**Kick-off: interactive cat feeder toy**

Owners of indoor cats want a toy that lets the cat hunt for part of its dry food while nobody is home. We will build a floor-standing feeder. A small mouse runs right round a food dish, and a snow-capped mountain in the dish drops a little food when the cat catches the mouse. We plan 50,000 a year.

Targets:

- At most 270 mm across, 155 mm high and 650 g empty.
- Takes kibble of 8 to 12 mm. Stores at least 80 ml and gives 2 to 3 ml per catch, within two seconds.
- Leaves at least 35 mm of flat dish floor in front of the mountain for the cat's muzzle.
- The mouse runs endlessly in both directions, at 0.25 m/s or more on a half-full battery. A paw must be able to stop it with 1 N or less, for as long as the cat likes.
- Survives 50 N downward anywhere on the dish or the outer housing, and 20 N downward or 10 N outward on the mouse.
- Runs three hours on a charge. It charges from an ordinary USB-C cord, with a plug grip up to 12.4 x 6.5 x 25 mm, while standing on its feet.
- Everything that touches food comes off without tools for washing, and meets Regulation (EC) 1935/2004. The owner must also be able to wipe out stray food and hair.
- A cat that pulls or pushes at the food store must not open it.

It lives on kitchen and living-room floors, among crumbs, hair, saliva and the odd wet cloth.

Factory cost, packed, should stay under 9 euros. Processes and suppliers are open. Please bring a layout and a list of what still needs testing.

**Design reasoning**

**A dish that nothing may reach from outside**

The mouse runs right round the dish, so no bridge can carry the dish from the outer housing. The dish has to stand on something fixed inside the mouse's path, and the drive has to go round that.

A magnet under a closed track would avoid the slot. But a magnet weak enough to let go at 1 N cannot keep the mouse on the toy under a 10 N pull, and a loose mouse 21 mm across is something to swallow. A central shaft with an arm takes the very place where the dish needs its support. So I use a ring that turns on a fixed column. Its arm reaches out under the dish, and a stalk rises through the slot at radius 83.5 mm. The dish ends at radius 75 and the shell begins at 87.5.

The mountain could stand in the middle. Its foot blends into the dish floor at a radius of about 50.5 mm and the flat floor ends at 63, so that leaves 12 mm for a muzzle. I move it 31 mm back, which leaves about 43 mm of flat floor in front. It can go no further: the mouse's inner side runs at radius 73.2, and the mountain's back, cut to about 71.6 there, clears it by 1.6 mm.

**Letting a paw win**

A 9 euro toy cannot afford an encoder, or a touch sensor in the mouse with a slip ring. I take the common 48:1 toy gear motor, and the controller watches its current. At 3.7 V it gives about 150 rpm. A 15-tooth pinion in a 60-tooth internal ring brings that to 37 rpm, or 0.32 m/s at the mouse.

A cat may hold the mouse for minutes, so the motor must not stall. The pinion sits loose on a hub, and a spring presses it on the hub's flange with 6.7 N (2.1 N/mm x 3.2 mm). With friction near 0.23, on faces at mean radii of about 5.2 and 4.4 mm, it slips at 15 N mm. Four times that at the ring, over 83.5 mm, is 0.7 N at the mouse. The motor stalls at 48 N mm, so it keeps turning while the clutch slips, and the steady rise in current is the catch signal.

Ring and arm are one acetal moulding on the ABS column's 68 mm journal, with 0.5 mm of play. A shift of 0.25 mm takes 0.18 mm of backlash (2 x 0.25 x tan 20°), and the gears have 0.3.

No clutch yields to an outward pull. On the stalk, 10 N acts 30 mm above the root. A plain 3 mm rod would see 302 N mm / 2.65 mm³ = 114 MPa there, too much for damp glass-filled nylon at about 100. So the stalk deepens to 6 x 3.6 mm below the slot. The worst section is then the start of the 3 mm part: 122 / 2.65 = 46 MPa. Under 20 N downward the arm bends at the edge of its thrust washer: 20 x 44.5 / 33.6 mm³ = 26 MPa. A heel under the arm meets the column's deck after 0.5 mm and limits further sag.

**A few pieces at a time**

A timed flap would let through whatever happens to lie above it, and a screw for 12 mm kibble traps pieces at its edge. I choose a rotor with three pockets, 16 mm wide and 12 mm deep: 201 mm² x 12 mm = 2.4 ml. A silicone wiper roofs the drop hole, so food cannot run straight through, and its flaps fold over a piece that stands proud.

One motor for both jobs would save money, but a one-way drive to the rotor would use up one direction of the mouse. The rotor therefore has its own 15 rpm metal gear motor, upright inside the mountain. A 120° step takes 1.3 s. I expect about 0.05 N m in running, against 0.08 rated. The current limit of 0.15 N m puts about 6 N on a piece jammed at radius 24, and the controller then reverses. A cam and microswitch tell it where the pockets are.

The hopper's neck rises into the cap's dome, which gains volume without height. From rotor to brim there are about 108 ml. The cone takes 2, the wiper and the space under it 14, and the three pockets, all open when the rotor is parked, add 7: roughly 99 ml.

**A cat standing on it**

50 N on the dish's edge acts 47 mm outside the column's 56 mm post. That is 2,350 N mm, or under 30 N on the most loaded of the four seat screws. The ABS seat under the dish has twelve radial ribs, because it must not sag onto the ring gear 1.3 mm below. I estimate 0.5 mm of closing, still to be tested.

**Materials and tools**

At 50,000 a year a 40 s cycle fills about 560 hours, so one cavity per injection-moulded piece is enough. Moulding suits every plastic part except the thrust washer, which is cut from PET film. Dish, hopper, rotor, metering floor and cap are food-grade PP, which washes well and lets snap beads strip off the core. Shell and base are PP too. Column, seat and covers are ABS for stiffness. Acetal and nylon share the drive parts. Feet, mouse, wiper and button cap are pressed silicone. Main walls are about 1.5 to 2.3 mm, which keeps the weight down.

**Power and leads**

A bought 1 Ah pouch cell holds 3.7 Wh. At a mean 1.1 W that is 3.4 hours. The USB-C socket faces sideways into a recess under the base, with a channel for the cord, so the toy stands level while it charges. The main switch's lever ends 0.5 mm inside the underside, clear of the floor if the base sags.

The feed motor and its switch sit on fixed parts. Their leads drop down a chimney inside the ring gear to the board, and no lead crosses a turning joint. The three plugs have 2, 3 and 4 ways, so no two are alike.

**Putting together, taking apart**

The lure motor goes under the column's deck, and the clutch is pressed on its shaft. Thrust washer and ring follow, then the seat with its feed drive already built. Board, base, cell and bottom cover close it from below. Shell, dish, metering floor, rotor, hopper and cap go on from above, and the stalk latches in last.

The owner opens the toy from the top. Cap and hopper turn off on bayonets. I aim for clicks near 0.2 and 1 N m, so the cap opens first. The mouse overhangs the shell's edge by 6.3 mm and the dish's rim by 1.8 mm. So the owner turns it to one of four scallops in the shell's edge and peels the shell off six ramped hooks, which opens the track for wiping. With the stalk unlatched, and rotor and metering floor lifted out, the owner pinches two hooks inside the mountain toward each other, and the dish lifts off three short beads. Six slots drain the track, and a wall 6 mm above its floor rings the electronics.

The beads alone would let a determined cat lift the dish and the food store with it, and the rotor, off its drive, could then turn freely and let food out. So the two hooks rise from the seat and catch the dish by 0.7 mm under the food store, where no paw reaches. Ribs on the metering floor stand behind them, so they can't bend back until it is out. A lifter in the seat's tool forms each barb. The brief names no pull, so I take 20 N upward at the dish's front edge. The dish tips on the back of its seat, 42 mm behind the hooks: 20 x 148 / 42 = 70 N, of which one hook may take 40 if the pull is a little to the side. That is 40 x 1.6 / 4.5 mm³ + 40 / 15 mm² = 17 MPa, against about 40 for ABS.

**Check against the brief**

- Size: met, 240 mm across and 138.8 mm high.
- Mass: I estimate 550 g; to be weighed.
- Store: met, about 99 ml.
- Portion: each pocket holds 2.4 ml; how well 8 to 12 mm kibble fills it and passes is to be tested.
- Food within two seconds: 1.3 s for the step; detection time to be tested.
- Muzzle room: met, about 43 mm.
- Speed, both ways: 0.32 m/s at 3.7 V without load. The needed 0.25 leaves about 10 N mm for drag at the pinion (48 x 0.07 / 0.32); the drag is to be measured.
- Yield at 1 N: 0.7 N by calculation; to be tested, with wear and heat in long holds. Friction above about 0.32 would miss it, and call for a softer spring.
- 20 N and 10 N on the mouse: 26 and 46 MPa at the worst arm and stalk sections; the whole load path to be tested.
- 50 N on dish and shell: to be tested. The base may sag towards the floor between its feet, and there about 10 N on the shell's edge tips the toy (5.4 N x 76 mm / 42 mm). The sag has to be worked out, and feet added.
- Three hours: 3.4 by calculation; to be tested.
- USB-C cord, standing: met, narrowly; the recess is about 32 mm long, and the 25 mm grip needs nearly all of it while its 6.7 mm tip goes in.
- Washing and wiping without tools: met, though shell, stalk and food store come off before the dish.
- Crumbs, hair, saliva and wet cloths: skirt, drains and wall are drawn; whether hair reaches the ring gear, or water the board, is to be tested.
- Food contact: materials chosen for it; migration to be tested.
- Food store against pulls: bayonets hold it to the dish, and two hooks hold the dish, at 17 MPa under an assumed 20 N; hooks and click torques to be tested against a cat's pull. The cap isn't secure yet: about 5 N along its edge turns it past its click (0.2 N m / 39 mm). Against 20 N the click must rise to about 0.8 N m.
- Cost: not costed; a priced parts list must come before release. The toy gear motor, current sensing and single-cavity tools serve it.

Some weak spots stay open. The toy is light: a 5 N side push slides it, or tips it if it acts above about 80 mm (5.4 N x 76 mm / 5 N). Most of the food store stands higher, so the toy needs a wider stance or ballast. The shell peels off by hand, so a determined cat may lift it and get at the stalk's latch; it needs a lock like the dish's hooks. The index switch has little travel to spare, and some levers will need setting before the feed hood goes on; a tolerance sum must show whether another switch is needed.

design.py (build123d, millimetres) builds the pieces and their assembly, and ends with product, the parts list, where each made piece names the folder of its shop programs. Part 1 of 2:

FILE: design.py
"""Interactive cat feeder toy: a mouse runs round a dish, and a snow-capped mountain drops food when the cat catches it."""

import functools
import math

from build123d import *


# The toy is laid out with its outlet toward -y, and then turned as a whole. Pieces of the housing are built at their height above the floor.
FACING = -28
WALL, OUTER_WALL, RIB_T, ROOT_R = 2, 2.3, 1.5, 0.6
DRAFT = 1

# Screws for plastics
SCREW_D, SCREW_L, PILOT_D, CLEAR_D, BOSS_D = 2.6, 8, 2.1, 2.9, 5.5
WELL_D, WELL_OUTER_D, WELL_SEAT_Z = 5.6, 8.8, 6.5  # sunk seats for the heads underneath
SMALL_D, SMALL_PILOT_D, SMALL_CLEAR_D = 2.2, 1.7, 2.5

# Base and feet
BASE_R, BASE_Z, SEAM_Z, BASE_EDGE_R = 120, 4, 10, 3.5
TRACK_Z, COVER_Z = BASE_Z + OUTER_WALL, BASE_Z + WALL
LIP_R, LIP_INNER_R, LIP_Z = 118.2, 116.9, 12
HOOKS, HOOK_W, HOOK_R, HOOK_T, BARB_R, CATCH_Z = 6, 12, 116.5, 1.7, 117.2, 18  # 45 degree faces: the shell peels off by hand, and the track can be wiped
HATCH_R, COVER_R, LEDGE_Z, PILOT_R, PILOT_Z, EAR_T = 51, 55.2, 8, 52.7, 12.5, 2.5  # service opening underneath, with an unbroken wall against spills
DRAINS, DRAIN_R, DRAIN_W, DRAIN_L = 6, 66, 5, 18
RECESS = [(47, 26, 16.6), (82, 26, 16.6), (106, 9, 7), (125, 9, 7)]  # (y, width, height): takes a USB-C plug's grip, 12.35 x 6.5 x 25, and its 4 mm cord
COVER_SCREW_R, COVER_SCREW_ANGLES, COLUMN_SCREW_R = 46, (8, 172, 220, 320), 61
FOOT_D, FOOT_CIRCLE_R, FOOT_NECK_D = 13, 108, 5

# Shell: (radius, height) from the seam to the slot
SHELL = [(BASE_R, SEAM_Z), (119.6, 18), (118.5, 29), (115.9, 40.5), (112, 48), (107.5, 53), (101, 56.3), (94, 58), (84, 58.7)]
SLOT_R, BEAD_W, BEAD_H, BEAD_R = 87.5, 2.3, 0.45, 0.9
SCALLOP_ANGLE, SCALLOP_R, SCALLOP_HALF_W, SCALLOP_FLARE, SCALLOP_CORNER_R, LAND_CORNER_R = 43.5, 108.8, 37.5, 8, 12, 6

# Column
COLUMN_R, DECK_Z = 55, 30
DECK_UNDER_Z = DECK_Z - WALL
JOURNAL_R, JOURNAL_Z, POST_R, POST_Z = 34, 33.7, 28, 40.3
SEAT_SCREW_R = 22
CHIMNEY_Y, CHIMNEY_W, CHIMNEY_L = 22.2, 13, 7.4  # passes the turret's plug, 9.8 x 4.5
CLIP_X, CLIP_Z, LEAD_Y = 12, 18.5, 23.6  # a slotted rib holds the turret's leads under the deck

# Lure drive: TT gear motor 48:1, friction clutch, pinion and internal ring
TT_T, TT_W, TT_SHAFT_D, TT_FLATS, TT_SHAFT_L, TT_HOLE_X, TT_HOLE_Y = 18.8, 22.5, 5.4, 3.7, 9, -20.5, 8.75
TT_Z, TT_SCREW_D, TT_SCREW_L = 8.7, 2.9, 25
TT_TOP_Z = TT_Z + TT_T
MODULE, PINION_TEETH, RING_TEETH, SHIFT, PRESSURE_ANGLE, BACKLASH, FACE_W = 1, 15, 60, 0.3, 20, 0.3, 5
PINION_X = MODULE * (RING_TEETH - PINION_TEETH) / 2
WASHER_T, WASHER_R, WASHER_BORE_R, JOURNAL_PLAY = 0.5, 39, JOURNAL_R + 0.25, 0.5
RING_Z, TEETH_Z = DECK_Z + WASHER_T, JOURNAL_Z + 0.3
HUB_D, HUB_FLANGE_D, HUB_Z, HUB_BORE_D, STUD_D, STUD_L = 7.4, 12.6, 28.2, 2.5, 5, 3.8
PINION_Z, PINION_W = JOURNAL_Z, FACE_W + 0.6
SPRING_D, SPRING_WIRE, SPRING_COILS, SPRING_FREE, SPRING_FITTED = 9.6, 0.8, 2.5, 8.2, 5  # 6.7 N on both faces of the pinion: it slips at 15 N mm, or 0.7 N at the mouse
SPRING_Z = PINION_Z + PINION_W
HUB_TOP_Z = SPRING_Z + SPRING_FITTED

# Lure
LURE_R, LURE_ANGLE = 83.5, 14
ARM_Z, ARM_T, ARM_ROOT_W, ARM_TIP_W, SOCKET_Z, SOCKET_TOP_Z = 31.5, 3.2, 21, 9, 27, 39
HEEL_R, HEEL_W = 50, 13  # a paw on the mouse puts the heel down on the column's deck
STALK_D = 3
STALK_ROOT_L, STALK_ROOT_W, STALK_TAPER_Z, STALK_FOOT_L, STALK_FOOT_W, STALK_BARB, STALK_SLOT = 6, 3.6, 58, 5, 4, 0.6, 2.1
STALK_HEAD_D, STALK_HEAD_H, STALK_EYE_W, STALK_EYE_H = 11, 6, 6.5, 3  # the mouse's silicone runs through the eye
MOUSE_D, MOUSE_H, MOUSE_Z, MOUSE_FACING = 20.6, 12.4, 70.2, -44
EAR_D, EAR_AHEAD, EAR_APART, EAR_Z, NOSE_D = 3.8, 5, 9, 5, 3.8

# Dish seat: (radius, height) of the grey bowl
SEAT_Z = POST_Z
SEAT = [(42, SEAT_Z), (52, 42.3), (62, 46.3), (69.5, 51.8), (73, 57.8)]
SEAT_BEAD_R, SEAT_TOP_Z, SKIRT_R, SKIRT_Z = 73.6, 58.9, 48.7, 37
SEAT_BEADS, SEAT_BEAD_L, THUMB_ANGLE, THUMB_W, THUMB_Z = 3, 10, 133.5, 22, 50.5  # short beads hold the dish; a fingertip lifts it at the notch behind
SEAT_RIBS, SEAT_RIB_T, SEAT_RIB_Z, SEAT_RING_RS = 12, 1.3, 50.2, (8, 27.2)
GUARD_T, GUARD_H, GUARD_INSET, GUARD_NOTCH_W, GUARD_NOTCH_Y = 1.2, 3, 1.4, 4.4, 25  # the turret's floor, over the ring gear
TURRET_X, TURRET_W, TURRET_L, TURRET_Z, TURRET_T = 5.5, 41, 20, 70.5, 1.5
DOME_R, DOME_Z = 11.6, 50.2  # covers the clutch

# Dish and mountain foot
DISH_R, DISH_RIM_Z, DISH_EDGE_Z, DISH_FLOOR_Z, DISH_WALL = 75, 60.2, 57.1, 52.6, 2
RIM_W, KERB_R, KERB_Z, KERB_FOOT_R = 4.6, 64.6, 57, 2  # the wall's foot is steep, and stops rolling food
TOWER_Y, FOOT_TOP_R, FOOT_TOP_Z, FOOT_LEAN, FOOT_BLEND_R = 31, 40.3, 74, 10, 10
SPIGOT_R, SPIGOT_Z, KEY_W = 37, 78.3, 3
BAYONET_R, BAYONET_Z, BAYONET_ARC, BAYONET_TURN, BAYONET_CLICK = 38, 76, 18, 24, 0.25  # the hopper turns on, and clicks home at about 1 N m
BAYONET_ANGLES, STRIP_ANGLE = (45, 135, 215, 325), 30  # uneven, so that the wiper can only lie over the drop hole
LATCH_ANGLES, LATCH_ARC, LATCH_R, LATCH_T, LATCH_BARB, LATCH_Z, LATCH_GAP = (0, 180), 14, 34.8, 1.8, 1.1, 74.4, 16  # two hooks hold the dish, and are pinched together once the food store is off
PASSAGE_R = 71.5  # the foot's back is cut to this circle, so that the mouse passes
BANK_Y, BANK_SLOPE = 48, 32
OUTLET_W, OUTLET_EDGE_R, SILL_R, SILL_Z, SILL_SLOPE, TROUGH_R = 25, 1.5, 43, 57.5, 25, 8
CHUTE_SLOPE, CHUTE_BEND_Y, CHUTE_Y = 35, -29, -27.7  # passes pieces of 12 mm

# Feed drive: N20 gear motor, coupling with cam, index switch
N20_Z, N20_SHAFT_D, N20_FLAT, N20_SHAFT_L, N20_SCREW_X = TURRET_Z - TURRET_T, 3, 2.5, 10, 4.5
CAM_R, CAM_THROW, CAM_Z, CAM_T = 7.15, 0.75, 72.1, 2.8
NECK_D, DRIVE_D, DRIVE_FLAT_R, DRIVE_PLAY, DRIVE_Z, DRIVE_TOP_Z = 10, 9.4, 3.2, 0.15, 80.2, 89
ORING_CORD, ORING_Z, ORING_SQUEEZE, GLAND_W = 1.5, 76.3, 0.11, 1.9  # runs in food-grade grease, and drags about 10 N mm
INDEX_AT, INDEX_PITCH, INDEX_PINS, INDEX_T = (13.6, -2), 6.5, 5.08, 5.8
WIRE_SLOT_AT = (22, -3.5)
HOOD_WALL, HOOD_Z, HOOD_COLLAR_D = 1.5, 78, 14
HOOD_SCREWS = [(-10.6, 0), (20.8, 5.5)]

# Metering: 2.4 ml a pocket
FLOOR_R, FLOOR_T, COLLAR_R, DROP_W = 36.9, 1.8, 8.9, 18
FLOOR_Z = SPIGOT_Z + FLOOR_T
POCKETS, POCKET_D, POCKET_R, ROTOR_R, ROTOR_T, ROTOR_WALL, CONE_R, CONE_H = 3, 16, 24, 34.8, 12, 1.6, 13, 10
FIN_R = 9  # leaves room for two pieces of 12 mm between fin and wall
ROTOR_Z = FLOOR_Z + ROTOR_T
WIPER_Z, WIPER_HALF_ANGLE, WIPER_RISE, WIPER_INNER_R, WIPER_T = ROTOR_Z + 0.5, 40, 20, 13.8, 1.8
FLAP_H, FLAP_T, FLAP_SLIT = 11.5, 2.4, 1  # free flaps: they sweep loose food, and fold over a piece that stands proud of its pocket
PEG_D, PEG_R, PEG_ANGLE, PEG_Z = 3.2, 23.5, 20, 106.2

# Hopper and cap: (radius, height) about the mountain's axis
HOPPER = [(40.2, FOOT_TOP_Z), (38.1, 84), (37.2, 92), (36.3, 100), (34.7, 107), (32.5, 113.5), (30.7, 118), (28.1, 122.5)]  # above the snow line it runs 0.3 clear of the cap
HOPPER_INSIDE = [(36.4, FLOOR_Z + 0.2), (35.7, 92), (34.8, 100), (33.2, 107), (31, 113.5), (29.9, 116.5), (27.4, 121)]
NECK_R, NECK_BORE_R, NECK_Z = 20, 18.4, 130.4  # the neck rises into the cap's dome, and the hopper holds 100 ml to its brim
LUG_W, LUG_H, LUG_Z, SLEEVE_T, SLEEVE_BEAD, CAP_TURN = 10, 1, 124.8, 0.9, 0.9, 35  # the cap turns on
SLEEVE_R = NECK_R + LUG_H + 0.15
CLICK_H, CLICK_RAMP, CLICK_ANGLE, TONGUE_W, TONGUE_SLIT = 0.65, 30, 84.5, 8, 1.4  # two tongues click at about 0.2 N m, well before the hopper does
CAP = [(39.5, 82), (39, 92), (38.2, 100), (36.7, 107), (34.6, 113.5), (31.9, 120), (27.4, 126.6), (20.2, 132.8), (11, 137.2), (0, 138.8)]
CAP_WALL, CAP_EDGE_R = 1.6, 0.7
SNOW_LINE = [(-52, 89), (-24, 99.5), (-15, 94), (-3, 103), (16.5, 85), (43, 100.5), (90, 84),  # (degrees from the outlet, height): tips and notches
             (133, 101), (166, 86), (198, 102), (236, 85), (272, 100)]  # the back

# Board, cell and controls underneath
BOARD_W, BOARD_L, BOARD_T, BOARD_CORNER, BOARD_Y, BOARD_Z = 56, 34, 1.6, (14, 7), 31.5, 15.6
BOARD_SCREWS, BOARD_PEGS = [(-20.5, 8.5), (20.5, 8.5)], [(-16, -14), (16, -14)]
USB_AT, POWER_AT, MODE_AT, LAMP_AT, CHARGE_LAMP_AT = (0, 14.8), (-9.5, 3), (10, 3), (1.8, 3), (7.6, 15.2)
SOCKETS = {"cell": (1, -1.2, 3), "lure": (1, -10.5, 2), "turret": (-1, -7.5, 4)}  # side, y, ways: no two alike
SOCKET_X, SOCKET_PITCH, SOCKET_MOUTH, SOCKET_H, PLUG_OUT = 21.5, 2, 6.25, 4.8, 2.2  # JST PH, side entry
USB_W, USB_L, USB_H, USB_SLOT = 8.94, 6.8, 3.16, (1.2, 0.6)  # USB Type-C, lying on the board
USB_LEGS = [(side * 4.32, y) for side in (-1, 1) for y in (-3, 0.8)]
POWER_PITCH, POWER_LEVER_L, MODE_PINS = 2.5, 6, (6.5, 4.5)  # the lever ends inside its recess, clear of the floor when a cat stands on the toy
PANEL_T = 1.3  # closes the plug's recess round the socket
BUTTON_D, FINGER_L, FINGER_W, FINGER_Z = 8, 17, 14, 7.5
CELL_W, CELL_L, CELL_T, CELL_Y = 30, 42, 8, -29.5
PAD_L, PAD_W, PAD_T, PAD_R, PAD_SQUEEZE = 32, 24, 3, 2, 1  # soft foam, about 8 N
CELL_Z = DECK_UNDER_Z - PAD_T + PAD_SQUEEZE - CELL_T
LEAD_D = 0.9

UP = (Align.CENTER, Align.CENTER, Align.MIN)
DOWN = (Align.CENTER, Align.CENTER, Align.MAX)


def tan(degrees):
    return math.tan(math.radians(degrees))


def polar(radius, degrees):
    return radius * math.cos(math.radians(degrees)), radius * math.sin(math.radians(degrees))


COLUMN_SCREWS = [polar(COLUMN_SCREW_R, 45 + 90 * k) for k in range(4)]
FEET = [polar(FOOT_CIRCLE_R, 45 + 90 * k) for k in range(4)]
COVER_SCREWS = [polar(COVER_SCREW_R, a) for a in COVER_SCREW_ANGLES]
SEAT_SCREWS = [polar(SEAT_SCREW_R, 45 + 90 * k) for k in range(4)]
TT_SCREWS = [(PINION_X + TT_HOLE_X, side * TT_HOLE_Y) for side in (-1, 1)]
PEGS = [polar(PEG_R, side * PEG_ANGLE - 90) for side in (-1, 1)]


def under(*places):
    """Places on the board, which hangs face down, as seen from above."""
    return [(-x, BOARD_Y + y) for x, y in places]


def section(*path, plane=Plane.XZ):
    """A closed sketch. A pair is a corner, a third number rounds it, and a list of pairs is a smooth curve."""
    runs = [[p[:2] for p in step] if isinstance(step, list) else [step[:2]] for step in path]
    with BuildSketch() as sketch:
        with BuildLine():
            for run, following in zip(runs, runs[1:] + runs[:1]):
                if len(run) > 1:
                    Spline(*run, tangents=[(0, 1), (-1, 0)] if run[-1][0] == 0 else [(1, 0), (0, -1)] if run[0][0] == 0 else None)
                if run[-1] != following[0]:
                    Line(run[-1], following[0])
        make_face()
        for step in path:
            if isinstance(step, tuple) and len(step) == 3:
                fillet(sketch.vertices().sort_by_distance(step[:2])[0], step[2])
    return plane * sketch.sketch


def turned(*path, arc=360):
    """The solid that a section sweeps about z; part of a turn lies evenly about +x."""
    with BuildPart() as part:
        revolve(section(*path, plane=Plane.XZ.rotated((0, 0, -(arc % 360) / 2))), Axis.Z, arc)
    return part.part


def inset(curve, wall):
    """The curve that runs one wall to the left of this one."""
    out = []
    for k, (r, z) in enumerate(curve):
        (r0, z0), (r1, z1) = curve[max(k - 1, 0)], curve[min(k + 1, len(curve) - 1)]
        run = math.hypot(r1 - r0, z1 - z0)
        out.append((r - wall * (z1 - z0) / run, z + wall * (r1 - r0) / run) if r else (0, z - wall))
    return out


def pin(d, z0, z1, draft=DRAFT, lead=0.0):
    """A round boss or core pin, d across at z0 and drafted toward z1, where it may have a lead-in."""
    r, way = d / 2 - abs(z1 - z0) * tan(draft), math.copysign(1, z1 - z0)
    tip = [(r, z1 - way * lead), (r - lead, z1)] if lead else [(r, z1)]
    return turned((0, z0), (d / 2, z0), *tip, (0, z1))


def bore(d, z0, z1, lead=0.3, draft=0.6):
    """A cored hole from z0 to z1, d across at half its depth, with a lead-in at z0."""
    taper = abs(z1 - z0) / 2 * tan(draft)
    return turned((0, z0), (d / 2 + taper + lead, z0), (d / 2 + taper, z0 + math.copysign(lead, z1 - z0)), (d / 2 - taper, z1), (0, z1))


def pad(w, length, z0, z1, radius=0.0, draft=DRAFT):
    """A rib or block, w by length at z0 and drafted toward z1."""
    with BuildPart() as part:
        for z, less in ((z0, 0), (z1, abs(z1 - z0) * tan(draft))):
            with BuildSketch(Plane.XY.offset(z)):
                RectangleRounded(w - 2 * less, length - 2 * less, radius - less) if radius else Rectangle(w - 2 * less, length - 2 * less)
        loft(ruled=True)
    return part.part


def teeth(count, inner_r, outer_r, fatter):
    """The outline of an involute wheel with a tooth on +x, between two radii."""
    pitch_r = MODULE * count / 2
    base_r = pitch_r * math.cos(math.radians(PRESSURE_ANGLE))
    involute = lambda r: math.degrees(math.tan(a := math.acos(min(base_r / r, 1))) - a)
    half = math.degrees((MODULE * (math.pi / 2 + 2 * SHIFT * tan(PRESSURE_ANGLE)) + fatter) / (2 * pitch_r)) + involute(pitch_r)
    start = max(base_r, inner_r)
    flank = [(r, half - involute(r)) for r in (start, start + 0.4 * (outer_r - start), outer_r)]
    with BuildSketch() as sketch:
        with BuildLine():
            for k in range(count):
                middle, step = 360 * k / count, 360 / count
                for side in (-1, 1):
                    ThreePointArc(*[polar(r, middle + side * a) for r, a in flank])
                    if start > inner_r:
                        Line(polar(inner_r, middle + side * flank[0][1]), polar(start, middle + side * flank[0][1]))
                ThreePointArc(*[polar(outer_r, middle + side * flank[-1][1]) for side in (-1, 0, 1)])
                ThreePointArc(*[polar(inner_r, middle + a) for a in (flank[0][1], step / 2, step - flank[0][1])])
        make_face()
    return sketch.sketch


# ---- Base and shell ----

def hook_window():
    """The opening under a hook, through which the mould forms its barb."""
    root_z = CATCH_Z - (BARB_R - HOOK_R)
    return turned((HOOK_R - 0.25, 0), (HOOK_R + 1.7, 0), (HOOK_R + 1.45, root_z + 1.45), (HOOK_R, root_z)) & Pos(HOOK_R, 0) * pad(12, HOOK_W + 3.2, 0, CATCH_Z + 1)


def plug_recess(grow):
    """The room under the base for the charging plug, which narrows to a channel for its cord."""
    outlines = []
    for y, width, height in RECESS:
        half, top = width / 2 + grow, height + grow
        foot = half + top * tan(2 * DRAFT)
        outlines.append(section((-foot, 0), (foot, 0), (half, top, 2 + grow), (-half, top, 2 + grow), plane=Plane.XZ.offset(-y)))
    with BuildPart() as recess:
        loft(outlines, ruled=True)
    return recess.part


def make_base():
    rebate_r, roof_z = COVER_R + 0.3, RECESS[0][2] + WALL
    with BuildPart() as base:
        revolve(section((HATCH_R, COVER_Z), (rebate_r, COVER_Z), (rebate_r + 0.1, BASE_Z), (BASE_R - 0.4, BASE_Z, BASE_EDGE_R), (BASE_R, SEAM_Z),
                        (LIP_R, SEAM_Z), (LIP_R - 0.05, LIP_Z - 0.4), (LIP_R - 0.4, LIP_Z), (LIP_INNER_R + 0.1, LIP_Z), (LIP_INNER_R - 0.1, TRACK_Z, ROOT_R),
                        (rebate_r + WALL + 0.1, TRACK_Z, ROOT_R), (rebate_r + WALL, LEDGE_Z), (PILOT_R, LEDGE_Z), (PILOT_R - 0.08, PILOT_Z - 0.5), (PILOT_R - 0.5, PILOT_Z),
                        (HATCH_R + 0.05, PILOT_Z), (HATCH_R - 0.05, LEDGE_Z)), Axis.Z)
        # the hood over the plug's recess clocks the column, and has a kerb against spills
        add(plug_recess(WALL) & turned((HATCH_R + 0.1, COVER_Z + 0.1), (LIP_INNER_R + 0.6, COVER_Z + 0.1), (LIP_INNER_R + 0.6, roof_z + 1), (HATCH_R + 0.25, roof_z + 1)))
        add(Rot(0, 0, 90) * turned((HATCH_R + 0.3, roof_z - 1.5), (PILOT_R - 0.2, roof_z - 1.5), (PILOT_R - 0.26, roof_z + 2), (HATCH_R + 0.36, roof_z + 2), arc=28))
        add(plug_recess(0), mode=Mode.SUBTRACT)
        # six hooks hold the shell
        hook = turned((HOOK_R - HOOK_T - 0.3, TRACK_Z), (BARB_R, TRACK_Z), (BARB_R, CATCH_Z + 0.6), (HOOK_R - 0.7, CATCH_Z + 3),
                      (HOOK_R - HOOK_T + 0.1, CATCH_Z + 3)) & Pos(HOOK_R, 0) * pad(12, HOOK_W, TRACK_Z, CATCH_Z + 3)
        with PolarLocations(0, HOOKS):
            add(hook)
            add(hook_window(), mode=Mode.SUBTRACT)
            add(Pos(LIP_R, 0) * pad(2 * (LIP_R - HOOK_R) - 0.2, HOOK_W + 3.2, LIP_Z, SEAM_Z), mode=Mode.SUBTRACT)  # the lip stops at each window
        with PolarLocations(DRAIN_R, DRAINS):
            add(pad(DRAIN_W, DRAIN_L, TRACK_Z, BASE_Z, DRAIN_W / 2 - 0.1), mode=Mode.SUBTRACT)
        # sunk seats for the column's screws
        with Locations(*COLUMN_SCREWS):
            add(pin(WELL_OUTER_D, TRACK_Z, LEDGE_Z))
            add(pin(WELL_D, BASE_Z, WELL_SEAT_Z), mode=Mode.SUBTRACT)
            add(bore(CLEAR_D, WELL_SEAT_Z, LEDGE_Z, 0.2), mode=Mode.SUBTRACT)
        # ears for the cover's screws
        ear = extrude(section((0.5, -2), (5.3, -8), (5.8, 0), (5.3, 8), (0.5, 2), plane=Plane.XY.offset(LEDGE_Z)), amount=EAR_T, mode=Mode.PRIVATE)
        with Locations(*[Rot(0, 0, a) * Pos(COVER_SCREW_R, 0) for a in COVER_SCREW_ANGLES]):
            add(ear)
            add(pin(BOSS_D + 0.2, LEDGE_Z, LEDGE_Z + SCREW_L))
            add(bore(PILOT_D, LEDGE_Z, LEDGE_Z + SCREW_L), mode=Mode.SUBTRACT)
        add(Pos(0, -rebate_r) * pin(4, COVER_Z, BASE_Z))  # clocks the cover
        with Locations(*FEET):
            add(bore(FOOT_NECK_D, BASE_Z, TRACK_Z), mode=Mode.SUBTRACT)
    return base.part


def make_foot():
    neck = FOOT_NECK_D / 2
    with BuildPart() as foot:
        revolve(section((0, 0), (FOOT_D / 2 - 0.9, 0, 1), (FOOT_D / 2, BASE_Z), (neck, BASE_Z), (neck, TRACK_Z), (neck + 0.7, TRACK_Z), (neck + 0.7, TRACK_Z + 0.4),
                        (neck - 0.7, TRACK_Z + 2), (0, TRACK_Z + 2)), Axis.Z)
    return foot.part


def opening(grow):
    """The slot's outer edge with its four scallops, seen from above."""
    near, far = 60, BASE_R
    half = lambda u: SCALLOP_HALF_W + (SLOT_R - 3 - u) * tan(SCALLOP_FLARE) + grow
    with BuildSketch() as sketch:
        with Locations(*[Rot(0, 0, 90 * end + side * SCALLOP_ANGLE) for end in (-1, 1) for side in (-1, 1)]):
            Polygon((near, -half(near)), (far, -half(far)), (far, half(far)), (near, half(near)), align=None)
        Circle(SCALLOP_R + grow, mode=Mode.INTERSECT)
        Circle(SLOT_R + grow)
        corners = [v for v in sketch.vertices() if abs(v.Y) > 1]
        fillet([v for v in corners if Vector(v).length > SLOT_R + 5], SCALLOP_CORNER_R + grow)
        fillet([v for v in sketch.vertices() if abs(v.Y) > 1 and Vector(v).length < SLOT_R + 5], LAND_CORNER_R - grow)
    return sketch.sketch


def make_shell():
    inside, catch_r = inset(SHELL, OUTER_WALL)[:1:-1], HOOK_R + 0.2
    plan, under_skin = opening(0).face().outer_wire(), turned((0, SEAM_Z), SHELL, (0, SHELL[-1][1]))
    with BuildPart() as shell:
        # the raised, rounded edge of the opening
        revolve(section(inset(SHELL, -BEAD_H), inset(SHELL, OUTER_WALL / 2)[::-1]), Axis.Z)
        extrude(Plane.XY.offset(CATCH_Z) * opening(BEAD_W), amount=SHELL[-1][1], mode=Mode.INTERSECT)
        revolve(section(SHELL, inside + [(BARB_R + 0.15, CATCH_Z + 0.05)], (catch_r, CATCH_Z - 0.6), (catch_r, CATCH_Z - 1.2), (BARB_R + 0.3, CATCH_Z - 3.3),  # the hooks' bead
                        (BARB_R + 0.4, LIP_Z + 0.3), (LIP_R + 0.15, LIP_Z + 0.3), (LIP_R + 0.25, SEAM_Z)), Axis.Z)
        extrude(Plane.XY.offset(CATCH_Z) * opening(0), amount=SHELL[-1][1], mode=Mode.SUBTRACT)
        rim = [e for e in shell.edges() if e.length > 1 and plan.distance_to(((e @ 0.5).X, (e @ 0.5).Y, 0)) < 0.01 and not under_skin.is_inside(e @ 0.5)]
        fillet(rim, BEAD_R)
    return shell.part


# ---- Column and lure drive ----

def make_column():
    top_r = COLUMN_R - 0.5
    with BuildPart() as column:
        revolve(section((COLUMN_R - WALL + 0.4, LEDGE_Z), (COLUMN_R, LEDGE_Z), (top_r, DECK_Z, 3), (JOURNAL_R, DECK_Z), (JOURNAL_R, JOURNAL_Z - 0.7), (JOURNAL_R - 0.5, JOURNAL_Z),
                        (JOURNAL_R - 1.5, JOURNAL_Z), (JOURNAL_R - 1.6, DECK_Z), (0, DECK_Z), (0, DECK_UNDER_Z), (top_r - WALL, DECK_UNDER_Z, 1), (COLUMN_R - WALL, LEDGE_Z + 0.4)), Axis.Z)
        # the post inside the ring gear carries the dish seat, and is open at the pinion
        add(turned((POST_R - 1.6, DECK_Z), (POST_R, DECK_Z), (POST_R - 0.12, POST_Z), (POST_R - 1.48, POST_Z)) - Pos(PINION_X, 0) * pin(22, POST_Z, DECK_Z))
        with PolarLocations(SEAT_SCREW_R, len(SEAT_SCREWS), 45):
            add(Pos(3.5, 0) * pad(3.5, RIB_T, DECK_Z, POST_Z - 2.5, draft=0.6))
            add(pin(BOSS_D + 0.3, DECK_Z, POST_Z, lead=0.3))
            add(bore(PILOT_D, POST_Z, DECK_Z), mode=Mode.SUBTRACT)
        with Locations((0, CHIMNEY_Y)):
            add(pad(CHIMNEY_W + 3, CHIMNEY_L + 3, DECK_Z, POST_Z, 3.5))
            add(pad(CHIMNEY_W + 0.4, CHIMNEY_L + 0.4, POST_Z, DECK_UNDER_Z, 2.2), mode=Mode.SUBTRACT)
            add(pad(CHIMNEY_W + 1.4, CHIMNEY_L + 1.4, POST_Z, POST_Z - 1.5, 2.7, 25), mode=Mode.SUBTRACT)
        with Locations((CLIP_X, LEAD_Y)):
            add(pad(RIB_T, 6, DECK_UNDER_Z, CLIP_Z, draft=0.6))
            add(pad(2 * RIB_T, LEAD_D + 0.2, CLIP_Z, CLIP_Z + 5.5, draft=0.6), mode=Mode.SUBTRACT)
        # lure motor: two bosses, a pad at its nose, and a cradle for its can, which ends behind the wall of the cell's bay
        with Locations(*TT_SCREWS):
            add(pin(6.2, DECK_Z, DECK_Z + 6.5))
            add(pin(6, DECK_UNDER_Z, TT_TOP_Z))
            add(bore(2.3, TT_TOP_Z, DECK_Z + 5), mode=Mode.SUBTRACT)
        add(Pos(PINION_X + 8, 0) * pad(1.4, 12, DECK_UNDER_Z, TT_TOP_Z))
        add(Pos(PINION_X, 0) * bore(10, DECK_UNDER_Z, DECK_Z), mode=Mode.SUBTRACT)
        add(Pos(PINION_X - 36, 0) * pad(RIB_T, 27, DECK_UNDER_Z, TT_Z + 13, draft=0.5))
        add(Pos(PINION_X - 36, 0) * pad(4, 20.8, TT_Z + 13, TT_Z + TT_T / 2 + 7.6, draft=2), mode=Mode.SUBTRACT)
        # bosses for the base's screws, and the notch that sits over the plug's recess
        with PolarLocations(COLUMN_SCREW_R, len(COLUMN_SCREWS), 45):
            add(Pos(-4.5, 0) * pad(5.6, 1.5, LEDGE_Z, LEDGE_Z + 9))
            add(pin(BOSS_D + 0.3, LEDGE_Z, LEDGE_Z + 9.5, lead=0.5))
            add(bore(PILOT_D, LEDGE_Z, LEDGE_Z + SCREW_L), mode=Mode.SUBTRACT)
        add(plug_recess(WALL + 0.2), mode=Mode.SUBTRACT)
        # board: two screw bosses and two pegs
        with Locations(*under(*BOARD_SCREWS)):
            add(pin(BOSS_D + 0.3, DECK_UNDER_Z, BOARD_Z))
            add(bore(PILOT_D, BOARD_Z, DECK_UNDER_Z - 0.5), mode=Mode.SUBTRACT)
        with Locations(*under(*BOARD_PEGS)):
            add(pin(3.6, DECK_UNDER_Z, BOARD_Z))
            add(pin(2, BOARD_Z, BOARD_Z - BOARD_T - 0.8, lead=0.4))
        # the cell's bay, open at its leads
        with Locations((0, CELL_Y - CELL_W / 2 - 1.3), (0, CELL_Y + CELL_W / 2 + 1.3)):
            add(pad(24, RIB_T, DECK_UNDER_Z, CELL_Z + 1.5, draft=0.6))
        add(Pos(CELL_L / 2 + 1.3, CELL_Y) * pad(RIB_T, 20, DECK_UNDER_Z, CELL_Z + 1.5, draft=0.6))
        add(Pos(-CELL_L / 2 - 1.3, CELL_Y) * pad(RIB_T, 5, DECK_UNDER_Z, CELL_Z + 1.5, draft=0.6))
    return column.part


def make_thrust_washer():
    with BuildPart() as washer:
        with BuildSketch():
            Circle(WASHER_R)
            Circle(WASHER_BORE_R, mode=Mode.SUBTRACT)
        extrude(amount=WASHER_T)
    return washer.part


def make_ring_gear():
    bore_r, top, pitch_r = JOURNAL_R + JOURNAL_PLAY / 2, TEETH_Z + FACE_W, MODULE * RING_TEETH / 2
    with BuildPart() as ring:
        revolve(section((bore_r + 0.4, RING_Z), (WASHER_R, RING_Z), (WASHER_R - 0.05, RING_Z + WALL), (bore_r + WALL, RING_Z + WALL, ROOT_R), (bore_r + WALL - 0.1, TEETH_Z + 1.5),
                        (bore_r, TEETH_Z + 2.5), (bore_r - 0.1, top), (POST_R, top), (POST_R, TEETH_Z), (bore_r, TEETH_Z), (bore_r, RING_Z + 0.4)), Axis.Z)
        extrude(Plane.XY.offset(TEETH_Z) * teeth(RING_TEETH, pitch_r - MODULE * (0.9 - SHIFT), pitch_r + MODULE * (1.25 + SHIFT), BACKLASH / 2), amount=FACE_W, mode=Mode.SUBTRACT)
        # the arm, its heel, and the socket for the stalk
        root = bore_r - 0.8
        arm = section((root, -ARM_ROOT_W / 2), (LURE_R, -ARM_TIP_W / 2), (LURE_R, ARM_TIP_W / 2), (root, ARM_ROOT_W / 2), plane=Plane.XY.offset(ARM_Z))
        add(extrude(arm, amount=ARM_T, taper=DRAFT, mode=Mode.PRIVATE) - pin(2 * bore_r + WALL, RING_Z, top, 0))
        add(Pos(HEEL_R, 0) * pad(2.4, HEEL_W, ARM_Z, RING_Z, 1.1, 20))
        with Locations((LURE_R, 0)):
            add(pad(STALK_FOOT_L + 4.4, ARM_TIP_W + 1.4, ARM_Z, SOCKET_TOP_Z, 3))
            add(pad(STALK_FOOT_L + 4.4, ARM_TIP_W + 1.4, ARM_Z, SOCKET_Z, 3))
            add(pad(STALK_FOOT_L + 0.4, STALK_FOOT_W + 0.4, SOCKET_TOP_Z, SOCKET_Z, draft=0.5), mode=Mode.SUBTRACT)
            add(pad(STALK_FOOT_L + 1.4, STALK_FOOT_W + 1.4, SOCKET_TOP_Z, SOCKET_TOP_Z - 0.7, draft=45), mode=Mode.SUBTRACT)
    return ring.part


def make_clutch_hub():
    r, shaft_top, top = HUB_D / 2, TT_TOP_Z + TT_SHAFT_L, HUB_TOP_Z + STUD_L
    with BuildPart() as hub:
        revolve(section((HUB_BORE_D / 2, HUB_Z), (r + 0.3, HUB_Z), (r + 0.4, PINION_Z - WALL), (HUB_FLANGE_D / 2, PINION_Z - WALL), (HUB_FLANGE_D / 2 - 0.05, PINION_Z),
                        (r, PINION_Z), (r - 0.1, HUB_TOP_Z - 0.4), (r - 0.4, HUB_TOP_Z),
                        (STUD_D / 2, HUB_TOP_Z), (STUD_D / 2, top - 0.5), (STUD_D / 2 - 0.4, top),  # the stud stands above the free spring, and takes a 5 mm push-on washer
                        (HUB_BORE_D / 2 + 0.1, top), (HUB_BORE_D / 2, shaft_top)), Axis.Z)
        # pressed on the TT motor's shaft, 5.4 across and 3.7 over its flats, as a wheel is
        add(pin(TT_SHAFT_D - 0.02, HUB_Z, shaft_top, 0.25) & pad(TT_FLATS - 0.02, HUB_D, HUB_Z, shaft_top, draft=0.25), mode=Mode.SUBTRACT)
        add(pin(TT_SHAFT_D + 0.9, HUB_Z, HUB_Z + 1.2, 45), mode=Mode.SUBTRACT)
    return hub.part


def make_pinion():
    pitch_r = MODULE * PINION_TEETH / 2
    with BuildPart() as pinion:
        extrude(Plane.XY.offset(PINION_Z) * teeth(PINION_TEETH, pitch_r - MODULE * (1.25 - SHIFT), pitch_r + MODULE * (1 + SHIFT), -BACKLASH / 2), amount=PINION_W)
        add(turned((0, PINION_Z), (pitch_r + 2, PINION_Z), (pitch_r + 2, SPRING_Z - 1), (pitch_r, SPRING_Z), (0, SPRING_Z)), mode=Mode.INTERSECT)  # leads the ring into mesh
        add(bore(HUB_D + 0.2, PINION_Z, SPRING_Z, draft=0.5), mode=Mode.SUBTRACT)
    return pinion.part


def make_clutch_spring():
    with BuildPart() as spring:
        with BuildSketch():
            Circle(SPRING_D / 2)
            Circle(SPRING_D / 2 - SPRING_WIRE, mode=Mode.SUBTRACT)
        extrude(amount=SPRING_FITTED)
    return spring.part


# ---- Lure ----

def make_stalk():
    half, r, head, catch_z = STALK_FOOT_W / 2, STALK_D / 2, STALK_HEAD_D / 2, SOCKET_Z - 0.2
    chin, crown = MOUSE_Z - STALK_HEAD_H / 2, MOUSE_Z + STALK_HEAD_H / 2
    barb = [(half, catch_z), (half + STALK_BARB, catch_z), (half + STALK_BARB, catch_z - 0.5), (half - 0.1, SOCKET_Z - 3), (STALK_SLOT / 2, SOCKET_Z - 3), (STALK_SLOT / 2 - 0.25, SOCKET_TOP_Z - 1.5, 0.6)]
    with BuildPart() as stalk:
        # below the shell's edge the stalk deepens along the arm, the way in which no clutch yields
        with BuildSketch(Plane.XY.offset(SOCKET_TOP_Z + 1)):
            Ellipse(STALK_ROOT_L / 2, STALK_ROOT_W / 2)
        with BuildSketch(Plane.XY.offset(STALK_TAPER_Z)):
            Circle(r)
        loft(ruled=True)
        revolve(section((0, STALK_TAPER_Z), (r, STALK_TAPER_Z), (r, chin, 0.8), (head, chin, 0.5), (head, crown, 1), (0, crown)), Axis.Z)
        with BuildSketch(Plane.YZ):
            with Locations((0, MOUSE_Z)):
                RectangleRounded(STALK_EYE_W, STALK_EYE_H, 1)
        extrude(amount=head + 1, both=True, taper=-DRAFT, mode=Mode.SUBTRACT)
        add(pin(7.5, SOCKET_TOP_Z, SOCKET_TOP_Z + 1.5, lead=0.5))  # collar
        # a split foot latches in the arm, and lets go when its barbs are pinched
        extrude(section((half, SOCKET_TOP_Z), *barb, *[(-y, *rest) for y, *rest in barb[::-1]], (-half, SOCKET_TOP_Z), plane=Plane.YZ), amount=STALK_FOOT_L / 2, both=True)
    return stalk.part


def mouse_body():
    with BuildPart() as mouse:
        with BuildSketch(Plane.XZ):
            Ellipse(MOUSE_D / 2, MOUSE_H / 2)
            split(bisect_by=Plane.YZ, keep=Keep.BOTTOM)
        revolve(axis=Axis.Z)
        with Locations((EAR_AHEAD, -EAR_APART / 2, EAR_Z), (EAR_AHEAD, EAR_APART / 2, EAR_Z)):
            Sphere(EAR_D / 2)
            Cylinder(EAR_D / 2, EAR_D, align=DOWN)
        with Locations((MOUSE_D / 2 - 1, 0, 0)):
            Sphere(NOSE_D / 2, rotation=(0, 0, 180))
    return mouse.part


def stalk_in_mouse():
    return Rot(0, 0, -MOUSE_FACING) * Pos(0, 0, -MOUSE_Z) * make_stalk()


def make_mouse():
    with BuildPart() as mouse:
        add(mouse_body())
        add(stalk_in_mouse(), mode=Mode.SUBTRACT)
    return mouse.part


# ---- Dish seat and feed drive ----

def turret(grow, z0, z1):
    """The feed motor's turret about the mountain's axis, grown sideways from its top's size."""
    grow += (TURRET_Z - z0) * tan(DRAFT)
    return Pos(TURRET_X, 0) * pad(TURRET_W + 2 * grow, TURRET_L + 2 * grow, z0, z1, 4 + grow)


def turret_mouth(grow, z0, z1):
    """The straight seat of the lead guard at the turret's foot."""
    grow += (TURRET_Z - SEAT_Z) * tan(DRAFT) - GUARD_INSET
    return Pos(TURRET_X, TOWER_Y) * pad(TURRET_W + 2 * grow, TURRET_L + 2 * grow, z0, z1, 4 + grow, 0)


def turret_room():
    return Pos(0, TOWER_Y) * turret(-1.8, SKIRT_Z, N20_Z) + turret_mouth(0, SKIRT_Z, SEAT_Z + GUARD_H)


def dome_room():
    return Pos(PINION_X, 0) * turned((0, SKIRT_Z), (DOME_R - 1.6, SKIRT_Z), (DOME_R - 1.9, DOME_Z - 1.6, 3), (0, DOME_Z - 1.6))


def seat_notch():
    """The notch at the back of the seat's rim, which clocks the dish."""
    return Pos(0, SEAT_BEAD_R - 1) * pad(KEY_W + 0.5, 8, SEAT_TOP_Z, DISH_EDGE_Z - 0.2)


def thumb_notch():
    """The notch in the seat's rim through which a fingertip lifts the dish."""
    with BuildPart() as notch:
        extrude(section((-THUMB_W / 2 + 2, THUMB_Z, 4), (THUMB_W / 2 - 2, THUMB_Z, 4), (THUMB_W / 2 + 1, DISH_RIM_Z), (-THUMB_W / 2 - 1, DISH_RIM_Z), plane=Plane.YZ.offset(SEAT[2][0])), amount=20, dir=(1, 0, 0))
    return Rot(0, 0, THUMB_ANGLE) * notch.part


def make_dish_seat():
    (rim_r, rim_z), inside = SEAT[-1], inset(SEAT, WALL)[-2::-1]
    with BuildPart() as seat:
        # ribs carry a paw on the dish's edge to the post
        with PolarLocations((SEAT_RING_RS[0] + rim_r) / 2, SEAT_RIBS):
            add(pad(rim_r - SEAT_RING_RS[0], SEAT_RIB_T + 0.1, SEAT_Z, SEAT_RIB_Z, draft=0.6))
        for r in SEAT_RING_RS:
            revolve(section((r - SEAT_RIB_T / 2 - 0.05, SEAT_Z), (r + SEAT_RIB_T / 2 + 0.05, SEAT_Z), (r + SEAT_RIB_T / 2 - 0.05, SEAT_RIB_Z), (r - SEAT_RIB_T / 2 + 0.05, SEAT_RIB_Z)), Axis.Z)
        add(turned((0, SEAT_Z + WALL / 2), inset(SEAT, WALL / 2), (0, rim_z)), mode=Mode.INTERSECT)
        revolve(section((0, SEAT_Z), SEAT, (rim_r, rim_z + 0.5), (rim_r - 0.3, SEAT_TOP_Z), [(rim_r - 1.4, SEAT_TOP_Z)] + inside[:-1] + [(SEAT[0][0], SEAT_Z + WALL)], (0, SEAT_Z + WALL)), Axis.Z)
        bead = turned((rim_r - 0.5, rim_z), (SEAT_BEAD_R, rim_z + 0.1), (SEAT_BEAD_R, rim_z + 0.5), (SEAT_BEAD_R - 0.5, SEAT_TOP_Z), (rim_r - 0.5, SEAT_TOP_Z), arc=math.degrees(SEAT_BEAD_L / rim_r))
        with PolarLocations(0, SEAT_BEADS, -90):
            add(bead)
        add(thumb_notch(), mode=Mode.SUBTRACT)
        # the turret, the dome over the clutch, and the skirt that shields the ring gear
        add(Pos(0, TOWER_Y) * turret(0, SEAT_Z + 1.6, TURRET_Z))
        add(Pos(PINION_X, 0) * turned((0, SEAT_Z + 1), (DOME_R + 0.1, SEAT_Z + 1), (DOME_R - 0.2, DOME_Z, 4.6), (0, DOME_Z)))
        add(turret_room(), mode=Mode.SUBTRACT)
        add(dome_room(), mode=Mode.SUBTRACT)
        revolve(section((SKIRT_R - 1.3, SKIRT_Z), (SKIRT_R - 0.1, SKIRT_Z), (SKIRT_R, SEAT_Z + WALL), (SKIRT_R - 1.4, SEAT_Z + WALL)), Axis.Z)
        add(pin(3.4, SEAT_Z, SKIRT_Z))  # takes the gate
        add(seat_notch(), mode=Mode.SUBTRACT)
        with Locations(*SEAT_SCREWS):
            add(pin(BOSS_D + 2.8, SEAT_Z, SEAT_Z - 1.8))
            add(bore(BOSS_D + 0.3, SEAT_Z - 1.8, SEAT_Z), mode=Mode.SUBTRACT)
            add(bore(CLEAR_D, SEAT_Z + WALL, SEAT_Z, 0.2), mode=Mode.SUBTRACT)
        with Locations((0, TOWER_Y)):
            add(bore(4.2, N20_Z, TURRET_Z), mode=Mode.SUBTRACT)  # N20 front: boss 4, two M1.6 at 9
            with Locations((-N20_SCREW_X, 0), (N20_SCREW_X, 0)):
                add(pin(1.8, N20_Z, TURRET_Z, 0), mode=Mode.SUBTRACT)
            with Locations(*HOOD_SCREWS):
                add(pin(SMALL_CLEAR_D, N20_Z, TURRET_Z, 0), mode=Mode.SUBTRACT)
            add(Pos(WIRE_SLOT_AT) * pad(3.2, 8.6, N20_Z, TURRET_Z, 1.2), mode=Mode.SUBTRACT)
            with Locations(*[(INDEX_AT[0], INDEX_AT[1] + side * INDEX_PITCH / 2) for side in (-1, 1)]):
                add(pin(1.9, TURRET_Z, TURRET_Z + 4.5, 0.5, 0.3))
        # two hooks inside the mountain hold the dish, out of a cat's reach
        barb_r, root_z = LATCH_R + LATCH_BARB, SEAT_Z + 1.8
        latch = turned((LATCH_R - LATCH_T - 0.7, root_z), (LATCH_R + 0.3, root_z), (LATCH_R, LATCH_Z), (barb_r, LATCH_Z), (barb_r, LATCH_Z + 0.8),
                       (LATCH_R - 0.6, LATCH_Z + 3), (LATCH_R - LATCH_T, LATCH_Z + 3), arc=LATCH_ARC)
        with Locations(*[Pos(0, TOWER_Y) * Rot(0, 0, a) for a in LATCH_ANGLES]):
            add(latch)
    return seat.part


def make_lead_guard():
    with BuildPart() as guard:  # pressed into the turret, and trapped there by the column's post
        add(turret_mouth(0.04, SEAT_Z, SEAT_Z + GUARD_H))
        chamfer(guard.faces().sort_by(Axis.Z)[-1].edges(), 0.3)
        add(turret_mouth(-GUARD_T, SEAT_Z + GUARD_T, SEAT_Z + GUARD_H), mode=Mode.SUBTRACT)
        add(Pos(0, GUARD_NOTCH_Y - 5) * pad(GUARD_NOTCH_W, 10, SEAT_Z + GUARD_H, SEAT_Z, 1), mode=Mode.SUBTRACT)  # the leads leave over the chimney
    return guard.part


def drive_outline(play, z):
    """The rotor's drive has one flat for each pocket, so that pockets and cam agree however the rotor is put on."""
    with BuildSketch(Plane.XY.offset(z)) as outline:
        RegularPolygon(DRIVE_FLAT_R + play, POCKETS, major_radius=False, rotation=90)
        Circle(DRIVE_D / 2 + play, mode=Mode.INTERSECT)
    return outline.sketch


def make_coupling():
    shaft_top = N20_Z + N20_SHAFT_L
    lobe = lambda a: Vector(*polar(CAM_R - CAM_THROW * math.cos(math.radians(POCKETS * a)), a)) + Vector(*polar(POCKETS * CAM_THROW * math.sin(math.radians(POCKETS * a)), a + 90))
    with BuildPart() as coupling:
        with BuildSketch(Plane.XY.offset(CAM_Z)):  # one lobe for each pocket
            with BuildLine():
                Spline(*[lobe(a) for a in range(0, 360, 10)], periodic=True)
            make_face()
        extrude(amount=CAM_T)
        add(pin(NECK_D + 2.2, CAM_Z + CAM_T, ORING_Z - GLAND_W / 2))  # the gland's lower wall
        add(pin(NECK_D + 0.05, CAM_Z + CAM_T, DRIVE_Z, 0.5, 0.25))
        extrude(drive_outline(0, DRIVE_Z), amount=DRIVE_TOP_Z - DRIVE_Z, taper=0.5)
        add(turned((DRIVE_FLAT_R - 0.6, DRIVE_TOP_Z), (NECK_D / 2, DRIVE_TOP_Z - 2.4), (NECK_D / 2, DRIVE_TOP_Z)), mode=Mode.SUBTRACT)
        add(pin(3.4, DRIVE_TOP_Z, shaft_top + 1.6), mode=Mode.SUBTRACT)
        # a slip fit on the N20's 3 mm D shaft: the flat drives, and the hood traps the cam
        add(bore(N20_SHAFT_D + 0.1, CAM_Z, shaft_top, draft=0) - Pos(0, N20_FLAT - N20_SHAFT_D / 2 + 2.05, CAM_Z + 0.3) * Box(4, 4, N20_SHAFT_L, align=UP, mode=Mode.PRIVATE), mode=Mode.SUBTRACT)
    return coupling.part


def make_feed_hood():
    rim_z, inner_z, lip_z = TURRET_Z - 2.5, HOOD_Z - HOOD_WALL, ORING_Z + GLAND_W / 2
    seal_d = NECK_D + 2 * (1 - ORING_SQUEEZE) * ORING_CORD
    with BuildPart() as hood:
        add(turret(0.15 + HOOD_WALL, rim_z, HOOD_Z))
        fillet(hood.faces().sort_by(Axis.Z)[-1].edges(), 1.5)
        add(turret(0.15, rim_z, inner_z), mode=Mode.SUBTRACT)
        add(pin(HOOD_COLLAR_D, HOOD_Z, DRIVE_Z - 0.6, lead=0.4))
        add(pin(seal_d + 2.6, inner_z, CAM_Z + CAM_T + 0.4))
        add(bore(seal_d, CAM_Z + CAM_T + 0.4, lip_z), mode=Mode.SUBTRACT)
        add(pin(NECK_D + 0.5, lip_z, DRIVE_Z), mode=Mode.SUBTRACT)
        with Locations(*HOOD_SCREWS):
            add(pin(4.6, inner_z, TURRET_Z))
            add(bore(SMALL_PILOT_D, TURRET_Z, inner_z + 0.2, 0.2), mode=Mode.SUBTRACT)
    return hood.part


# ---- Dish, metering and hopper ----

def chute(grow):
    """The trough from the drop hole to the outlet, about the mountain's axis: steep where the food lands, flatter under the hopper's edge."""
    width = OUTLET_W + 2 * grow
    mouth = Plane((0, -SILL_R, SILL_Z), x_dir=(1, 0, 0), z_dir=(0, -1, -tan(SILL_SLOPE))).offset(5)
    bend = (CHUTE_BEND_Y, SILL_Z + (SILL_R + CHUTE_BEND_Y) * tan(SILL_SLOPE))
    with BuildPart() as trough:
        with BuildLine(Plane.YZ) as floor:
            FilletPolyline((mouth.origin.Y, mouth.origin.Z), bend, (0, bend[1] - CHUTE_BEND_Y * tan(CHUTE_SLOPE)), radius=45)
        sweep(section((-width / 2 + 0.5, -grow, TROUGH_R + grow), (width / 2 - 0.5, -grow, TROUGH_R + grow), (width / 2 + 0.6, 30), (-width / 2 - 0.6, 30), plane=mouth), floor.line)
        add(Pos(0, CHUTE_Y + width / 2 + 1 - 40) * pad(width + 2.6, 80, SPIGOT_Z + 10, DISH_FLOOR_Z - 2, width / 2 + 1.2, 1), mode=Mode.INTERSECT)
    return trough.part

def mountain(wall):
    """The mountain's foot in its place: its outside, or the room under it."""
    foot_r, floor = FOOT_TOP_R + (FOOT_TOP_Z - DISH_FLOOR_Z) * tan(FOOT_LEAN) - wall, DISH_FLOOR_Z - wall - 0.2
    if wall:
        top = [(FOOT_TOP_R - wall + 0.3, FOOT_TOP_Z - wall), (SPIGOT_R - wall + 0.2, FOOT_TOP_Z - wall), (SPIGOT_R - wall + 0.1, SPIGOT_Z)]
    else:
        top = [(FOOT_TOP_R, FOOT_TOP_Z), (SPIGOT_R, FOOT_TOP_Z), (SPIGOT_R - 0.1, SPIGOT_Z)]
    with BuildPart() as foot:
        revolve(section((0, floor - 1), (foot_r + FOOT_BLEND_R + 2, floor - 1), (foot_r + FOOT_BLEND_R + 2, floor), (foot_r, floor, FOOT_BLEND_R + wall), *top, (0, SPIGOT_Z)), Axis.Z)
        add(chute(wall), mode=Mode.SUBTRACT)
        if not wall:
            fillet([e for e in foot.edges(Select.NEW) if math.hypot((e @ 0.5).X, (e @ 0.5).Y) > FOOT_TOP_R and (e @ 0.5).Y < -SPIGOT_R], OUTLET_EDGE_R)
        add(Pos(0, -TOWER_Y) * turned((0, floor - 1), (PASSAGE_R - wall + 0.5, floor - 1), (PASSAGE_R - wall - 0.1, SPIGOT_Z), (0, SPIGOT_Z)), mode=Mode.INTERSECT)
    return Pos(0, TOWER_Y) * foot.part


def bank(wall, top):
    """The floor rises to the rim behind the mountain, so that no food lodges there."""
    foot_y, low = BANK_Y + wall * 0.3, DISH_FLOOR_Z - wall
    with BuildPart() as ramp:
        extrude(section((foot_y, low), (foot_y + (top - low) / tan(BANK_SLOPE), top), (DISH_R, top), (DISH_R, low), plane=Plane.YZ), amount=DISH_R, both=True)
        Cylinder(DISH_R - 3, 2 * top, align=UP, mode=Mode.INTERSECT)
    return ramp.part


@functools.cache
def dish_skin():
    """All that lies under the dish's upper side."""
    with BuildPart() as skin:
        revolve(section((0, DISH_EDGE_Z - 10), (DISH_R - 1, DISH_EDGE_Z - 10), (DISH_R + 0.02, DISH_EDGE_Z - 1), (DISH_R - 0.1, DISH_RIM_Z, 1.3), (DISH_R - RIM_W, DISH_RIM_Z, 3),
                        (KERB_R + 0.8, KERB_Z, 4), (KERB_R, DISH_FLOOR_Z, KERB_FOOT_R), (0, DISH_FLOOR_Z)), Axis.Z)
        add(mountain(0))
        add(bank(0, DISH_RIM_Z))
        # four lugs hold the hopper
        lug = turned((SPIGOT_R - 0.5, BAYONET_Z), (BAYONET_R, BAYONET_Z), (BAYONET_R, BAYONET_Z + 0.8), (SPIGOT_R - 0.5, SPIGOT_Z), arc=BAYONET_ARC)
        with Locations(*[Pos(0, TOWER_Y) * Rot(0, 0, a) for a in BAYONET_ANGLES]):
            add(lug)
    return skin.part


@functools.cache
def dish_room():
    """All that lies under the dish's lower side."""
    groove_r, low = SEAT_BEAD_R + 0.1, DISH_EDGE_Z - 20
    with BuildPart() as room:
        revolve(section((0, low), (DISH_R + 20, low), (DISH_R + 20, DISH_EDGE_Z), (groove_r - 0.2, DISH_EDGE_Z), (groove_r - 0.5, DISH_EDGE_Z + 0.35),
                        (groove_r, SEAT[-1][1] + 0.1), (groove_r, SEAT_TOP_Z - 0.4), (groove_r - 0.4, SEAT_TOP_Z), (DISH_R - 3.9, SEAT_TOP_Z), (KERB_R + 2.5, KERB_Z - 1.2, 2),
                        (KERB_R + 1.6, DISH_FLOOR_Z - DISH_WALL, KERB_FOOT_R + DISH_WALL), (0, DISH_FLOOR_Z - DISH_WALL)), Axis.Z)  # the rim snaps over the seat's three beads
        add(mountain(DISH_WALL))
        add(bank(DISH_WALL, SEAT_TOP_Z))
        add(Pos(0, SEAT_BEAD_R - 1.2) * pad(KEY_W, 4.4, SEAT_TOP_Z, DISH_EDGE_Z), mode=Mode.SUBTRACT)  # key for the seat's notch
    return room.part


def make_dish():
    with BuildPart() as dish:
        add(dish_skin())
        add(dish_room(), mode=Mode.SUBTRACT)
        with Locations(*[Pos(0, TOWER_Y) * Rot(0, 0, a) for a in LATCH_ANGLES]):  # gaps in the spigot, where the seat's hooks catch and fingers reach them
            add(Pos(SPIGOT_R - 1, 0) * pad(6, LATCH_GAP, SPIGOT_Z, LATCH_Z - 0.2), mode=Mode.SUBTRACT)
    return dish.part


def make_metering_floor():
    skirt_r, hole_r = SPIGOT_R - DISH_WALL - 0.1, HOOD_COLLAR_D / 2 + 0.2
    with BuildPart() as floor:
        revolve(section((hole_r + 0.4, SPIGOT_Z), (skirt_r - 1.4, SPIGOT_Z), (skirt_r - 1.3, SPIGOT_Z - 3), (skirt_r - 0.5, SPIGOT_Z - 3), (skirt_r - 0.05, SPIGOT_Z - 2.4), (skirt_r, SPIGOT_Z),
                        (FLOOR_R, SPIGOT_Z), (FLOOR_R - 0.1, FLOOR_Z), (COLLAR_R + 0.05, FLOOR_Z), (COLLAR_R - 0.05, FLOOR_Z + 4.5), (COLLAR_R - 0.5, FLOOR_Z + 5), (hole_r + 0.1, FLOOR_Z + 5),
                        (hole_r, SPIGOT_Z + 0.4)), Axis.Z)
        add(Pos(0, -skirt_r) * pad(OUTLET_W + 2 * DISH_WALL + 1, 12, SPIGOT_Z - 3, SPIGOT_Z), mode=Mode.SUBTRACT)  # the skirt's ends key it on the chute
        add(Pos(0, -POCKET_R - 1) * pad(DROP_W, DROP_W + 2, SPIGOT_Z, FLOOR_Z, DROP_W / 2 - 0.1), mode=Mode.SUBTRACT)
        # the skirt makes way for the dish's hooks, and a rib behind each keeps it from bending back
        stop_r = LATCH_R - LATCH_T - 0.2
        stop = turned((stop_r - 1.7, SPIGOT_Z + 0.5), (stop_r, SPIGOT_Z + 0.5), (stop_r - 0.1, SPIGOT_Z - 3), (stop_r - 1.6, SPIGOT_Z - 3), arc=LATCH_ARC)
        with Locations(*[Rot(0, 0, a) for a in LATCH_ANGLES]):
            add(Pos(skirt_r, 0) * pad(5, 12, SPIGOT_Z - 3, SPIGOT_Z), mode=Mode.SUBTRACT)
            add(stop)
    return floor.part


def make_rotor():
    under_z, sleeve_r, tip_r = ROTOR_Z - ROTOR_WALL, COLLAR_R + 0.2, 3
    cone = lambda r: under_z + (CONE_R - 0.7 - r) * CONE_H / (CONE_R - tip_r)
    socket_r, socket_z = DRIVE_D / 2 + 1.4, DRIVE_Z + 1
    with BuildPart() as rotor:
        revolve(section((0, ROTOR_Z + CONE_H), (tip_r, ROTOR_Z + CONE_H, 3), (CONE_R, ROTOR_Z), (ROTOR_R - 0.05, ROTOR_Z), (ROTOR_R, under_z),
                        (sleeve_r + 1.6, under_z), (sleeve_r + 1.45, FLOOR_Z), (sleeve_r + 0.4, FLOOR_Z), (sleeve_r + 0.05, FLOOR_Z + 0.4), (sleeve_r - 0.1, cone(sleeve_r)),  # runs on the floor's collar
                        (socket_r + 0.15, cone(socket_r)), (socket_r, socket_z), (0, socket_z)), Axis.Z)
        extrude(drive_outline(DRIVE_PLAY, socket_z), amount=ROTOR_Z + CONE_H - 3.2 - socket_z, taper=0.5, mode=Mode.SUBTRACT)
        add(pin(DRIVE_D + 0.9, socket_z, socket_z + 2, 45), mode=Mode.SUBTRACT)
        with PolarLocations(POCKET_R, POCKETS, 90):
            add(pin(POCKET_D + 3, under_z, FLOOR_Z + 0.3, 0.5))
            add(pin(POCKET_D + 0.2, FLOOR_Z, ROTOR_Z), mode=Mode.SUBTRACT)
        # fins stir the food
        fin = turned((tip_r + 2, ROTOR_Z + CONE_H - 2.5), (FIN_R, ROTOR_Z + CONE_H + tip_r - FIN_R - 0.8), (FIN_R - 0.2, ROTOR_Z + CONE_H - 1, 2.5), (tip_r + 1, ROTOR_Z + CONE_H - 1.2))
        with PolarLocations(0, POCKETS, 30):
            add(fin & Pos(CONE_R, 0) * pad(2 * CONE_R, 1.7, ROTOR_Z - 1, ROTOR_Z + CONE_H))
    return rotor.part


def roof_z(r):
    """The height of the underside of the wiper's roof."""
    return WIPER_Z + FLAP_H + (r - WIPER_INNER_R - WIPER_T) * tan(WIPER_RISE)


def hopper_room(less):
    """The room in the hopper, less a gap to its wall."""
    return turned((0, FOOT_TOP_Z), (BAYONET_R - less, FOOT_TOP_Z), [(r - less, z) for r, z in HOPPER_INSIDE], (0, HOPPER_INSIDE[-1][1]))


def make_wiper():
    inner_r, flap_r, ceiling = WIPER_INNER_R + WIPER_T, WIPER_INNER_R + WIPER_T + FLAP_SLIT, HOPPER_INSIDE[-1][1]
    with BuildPart() as wiper:
        add(turned((WIPER_INNER_R, WIPER_Z), (inner_r, WIPER_Z), (inner_r, roof_z(inner_r)), (FLOOR_R, roof_z(FLOOR_R)), (FLOOR_R, roof_z(FLOOR_R) + WIPER_T),
                   (WIPER_INNER_R + 0.2, roof_z(WIPER_INNER_R) + WIPER_T, 1), arc=2 * WIPER_HALF_ANGLE))
        for side in (-1, 1):
            face = Plane.XZ.rotated((0, 0, side * WIPER_HALF_ANGLE))
            extrude(section((flap_r, WIPER_Z), (FLOOR_R, WIPER_Z), (FLOOR_R, roof_z(FLOOR_R) + 1), (flap_r, roof_z(flap_r) + 1), plane=face), amount=FLAP_T, dir=side * face.z_dir)
        add(hopper_room(0.6), mode=Mode.INTERSECT)
        with Locations(*[polar(PEG_R, side * PEG_ANGLE) for side in (-1, 1)]):
            add(pin(PEG_D + 3.4, PEG_Z, ceiling))
            add(bore(PEG_D - 0.6, ceiling, PEG_Z, 0.5), mode=Mode.SUBTRACT)  # stretched over the peg; the rotor then traps it
    return wiper.part
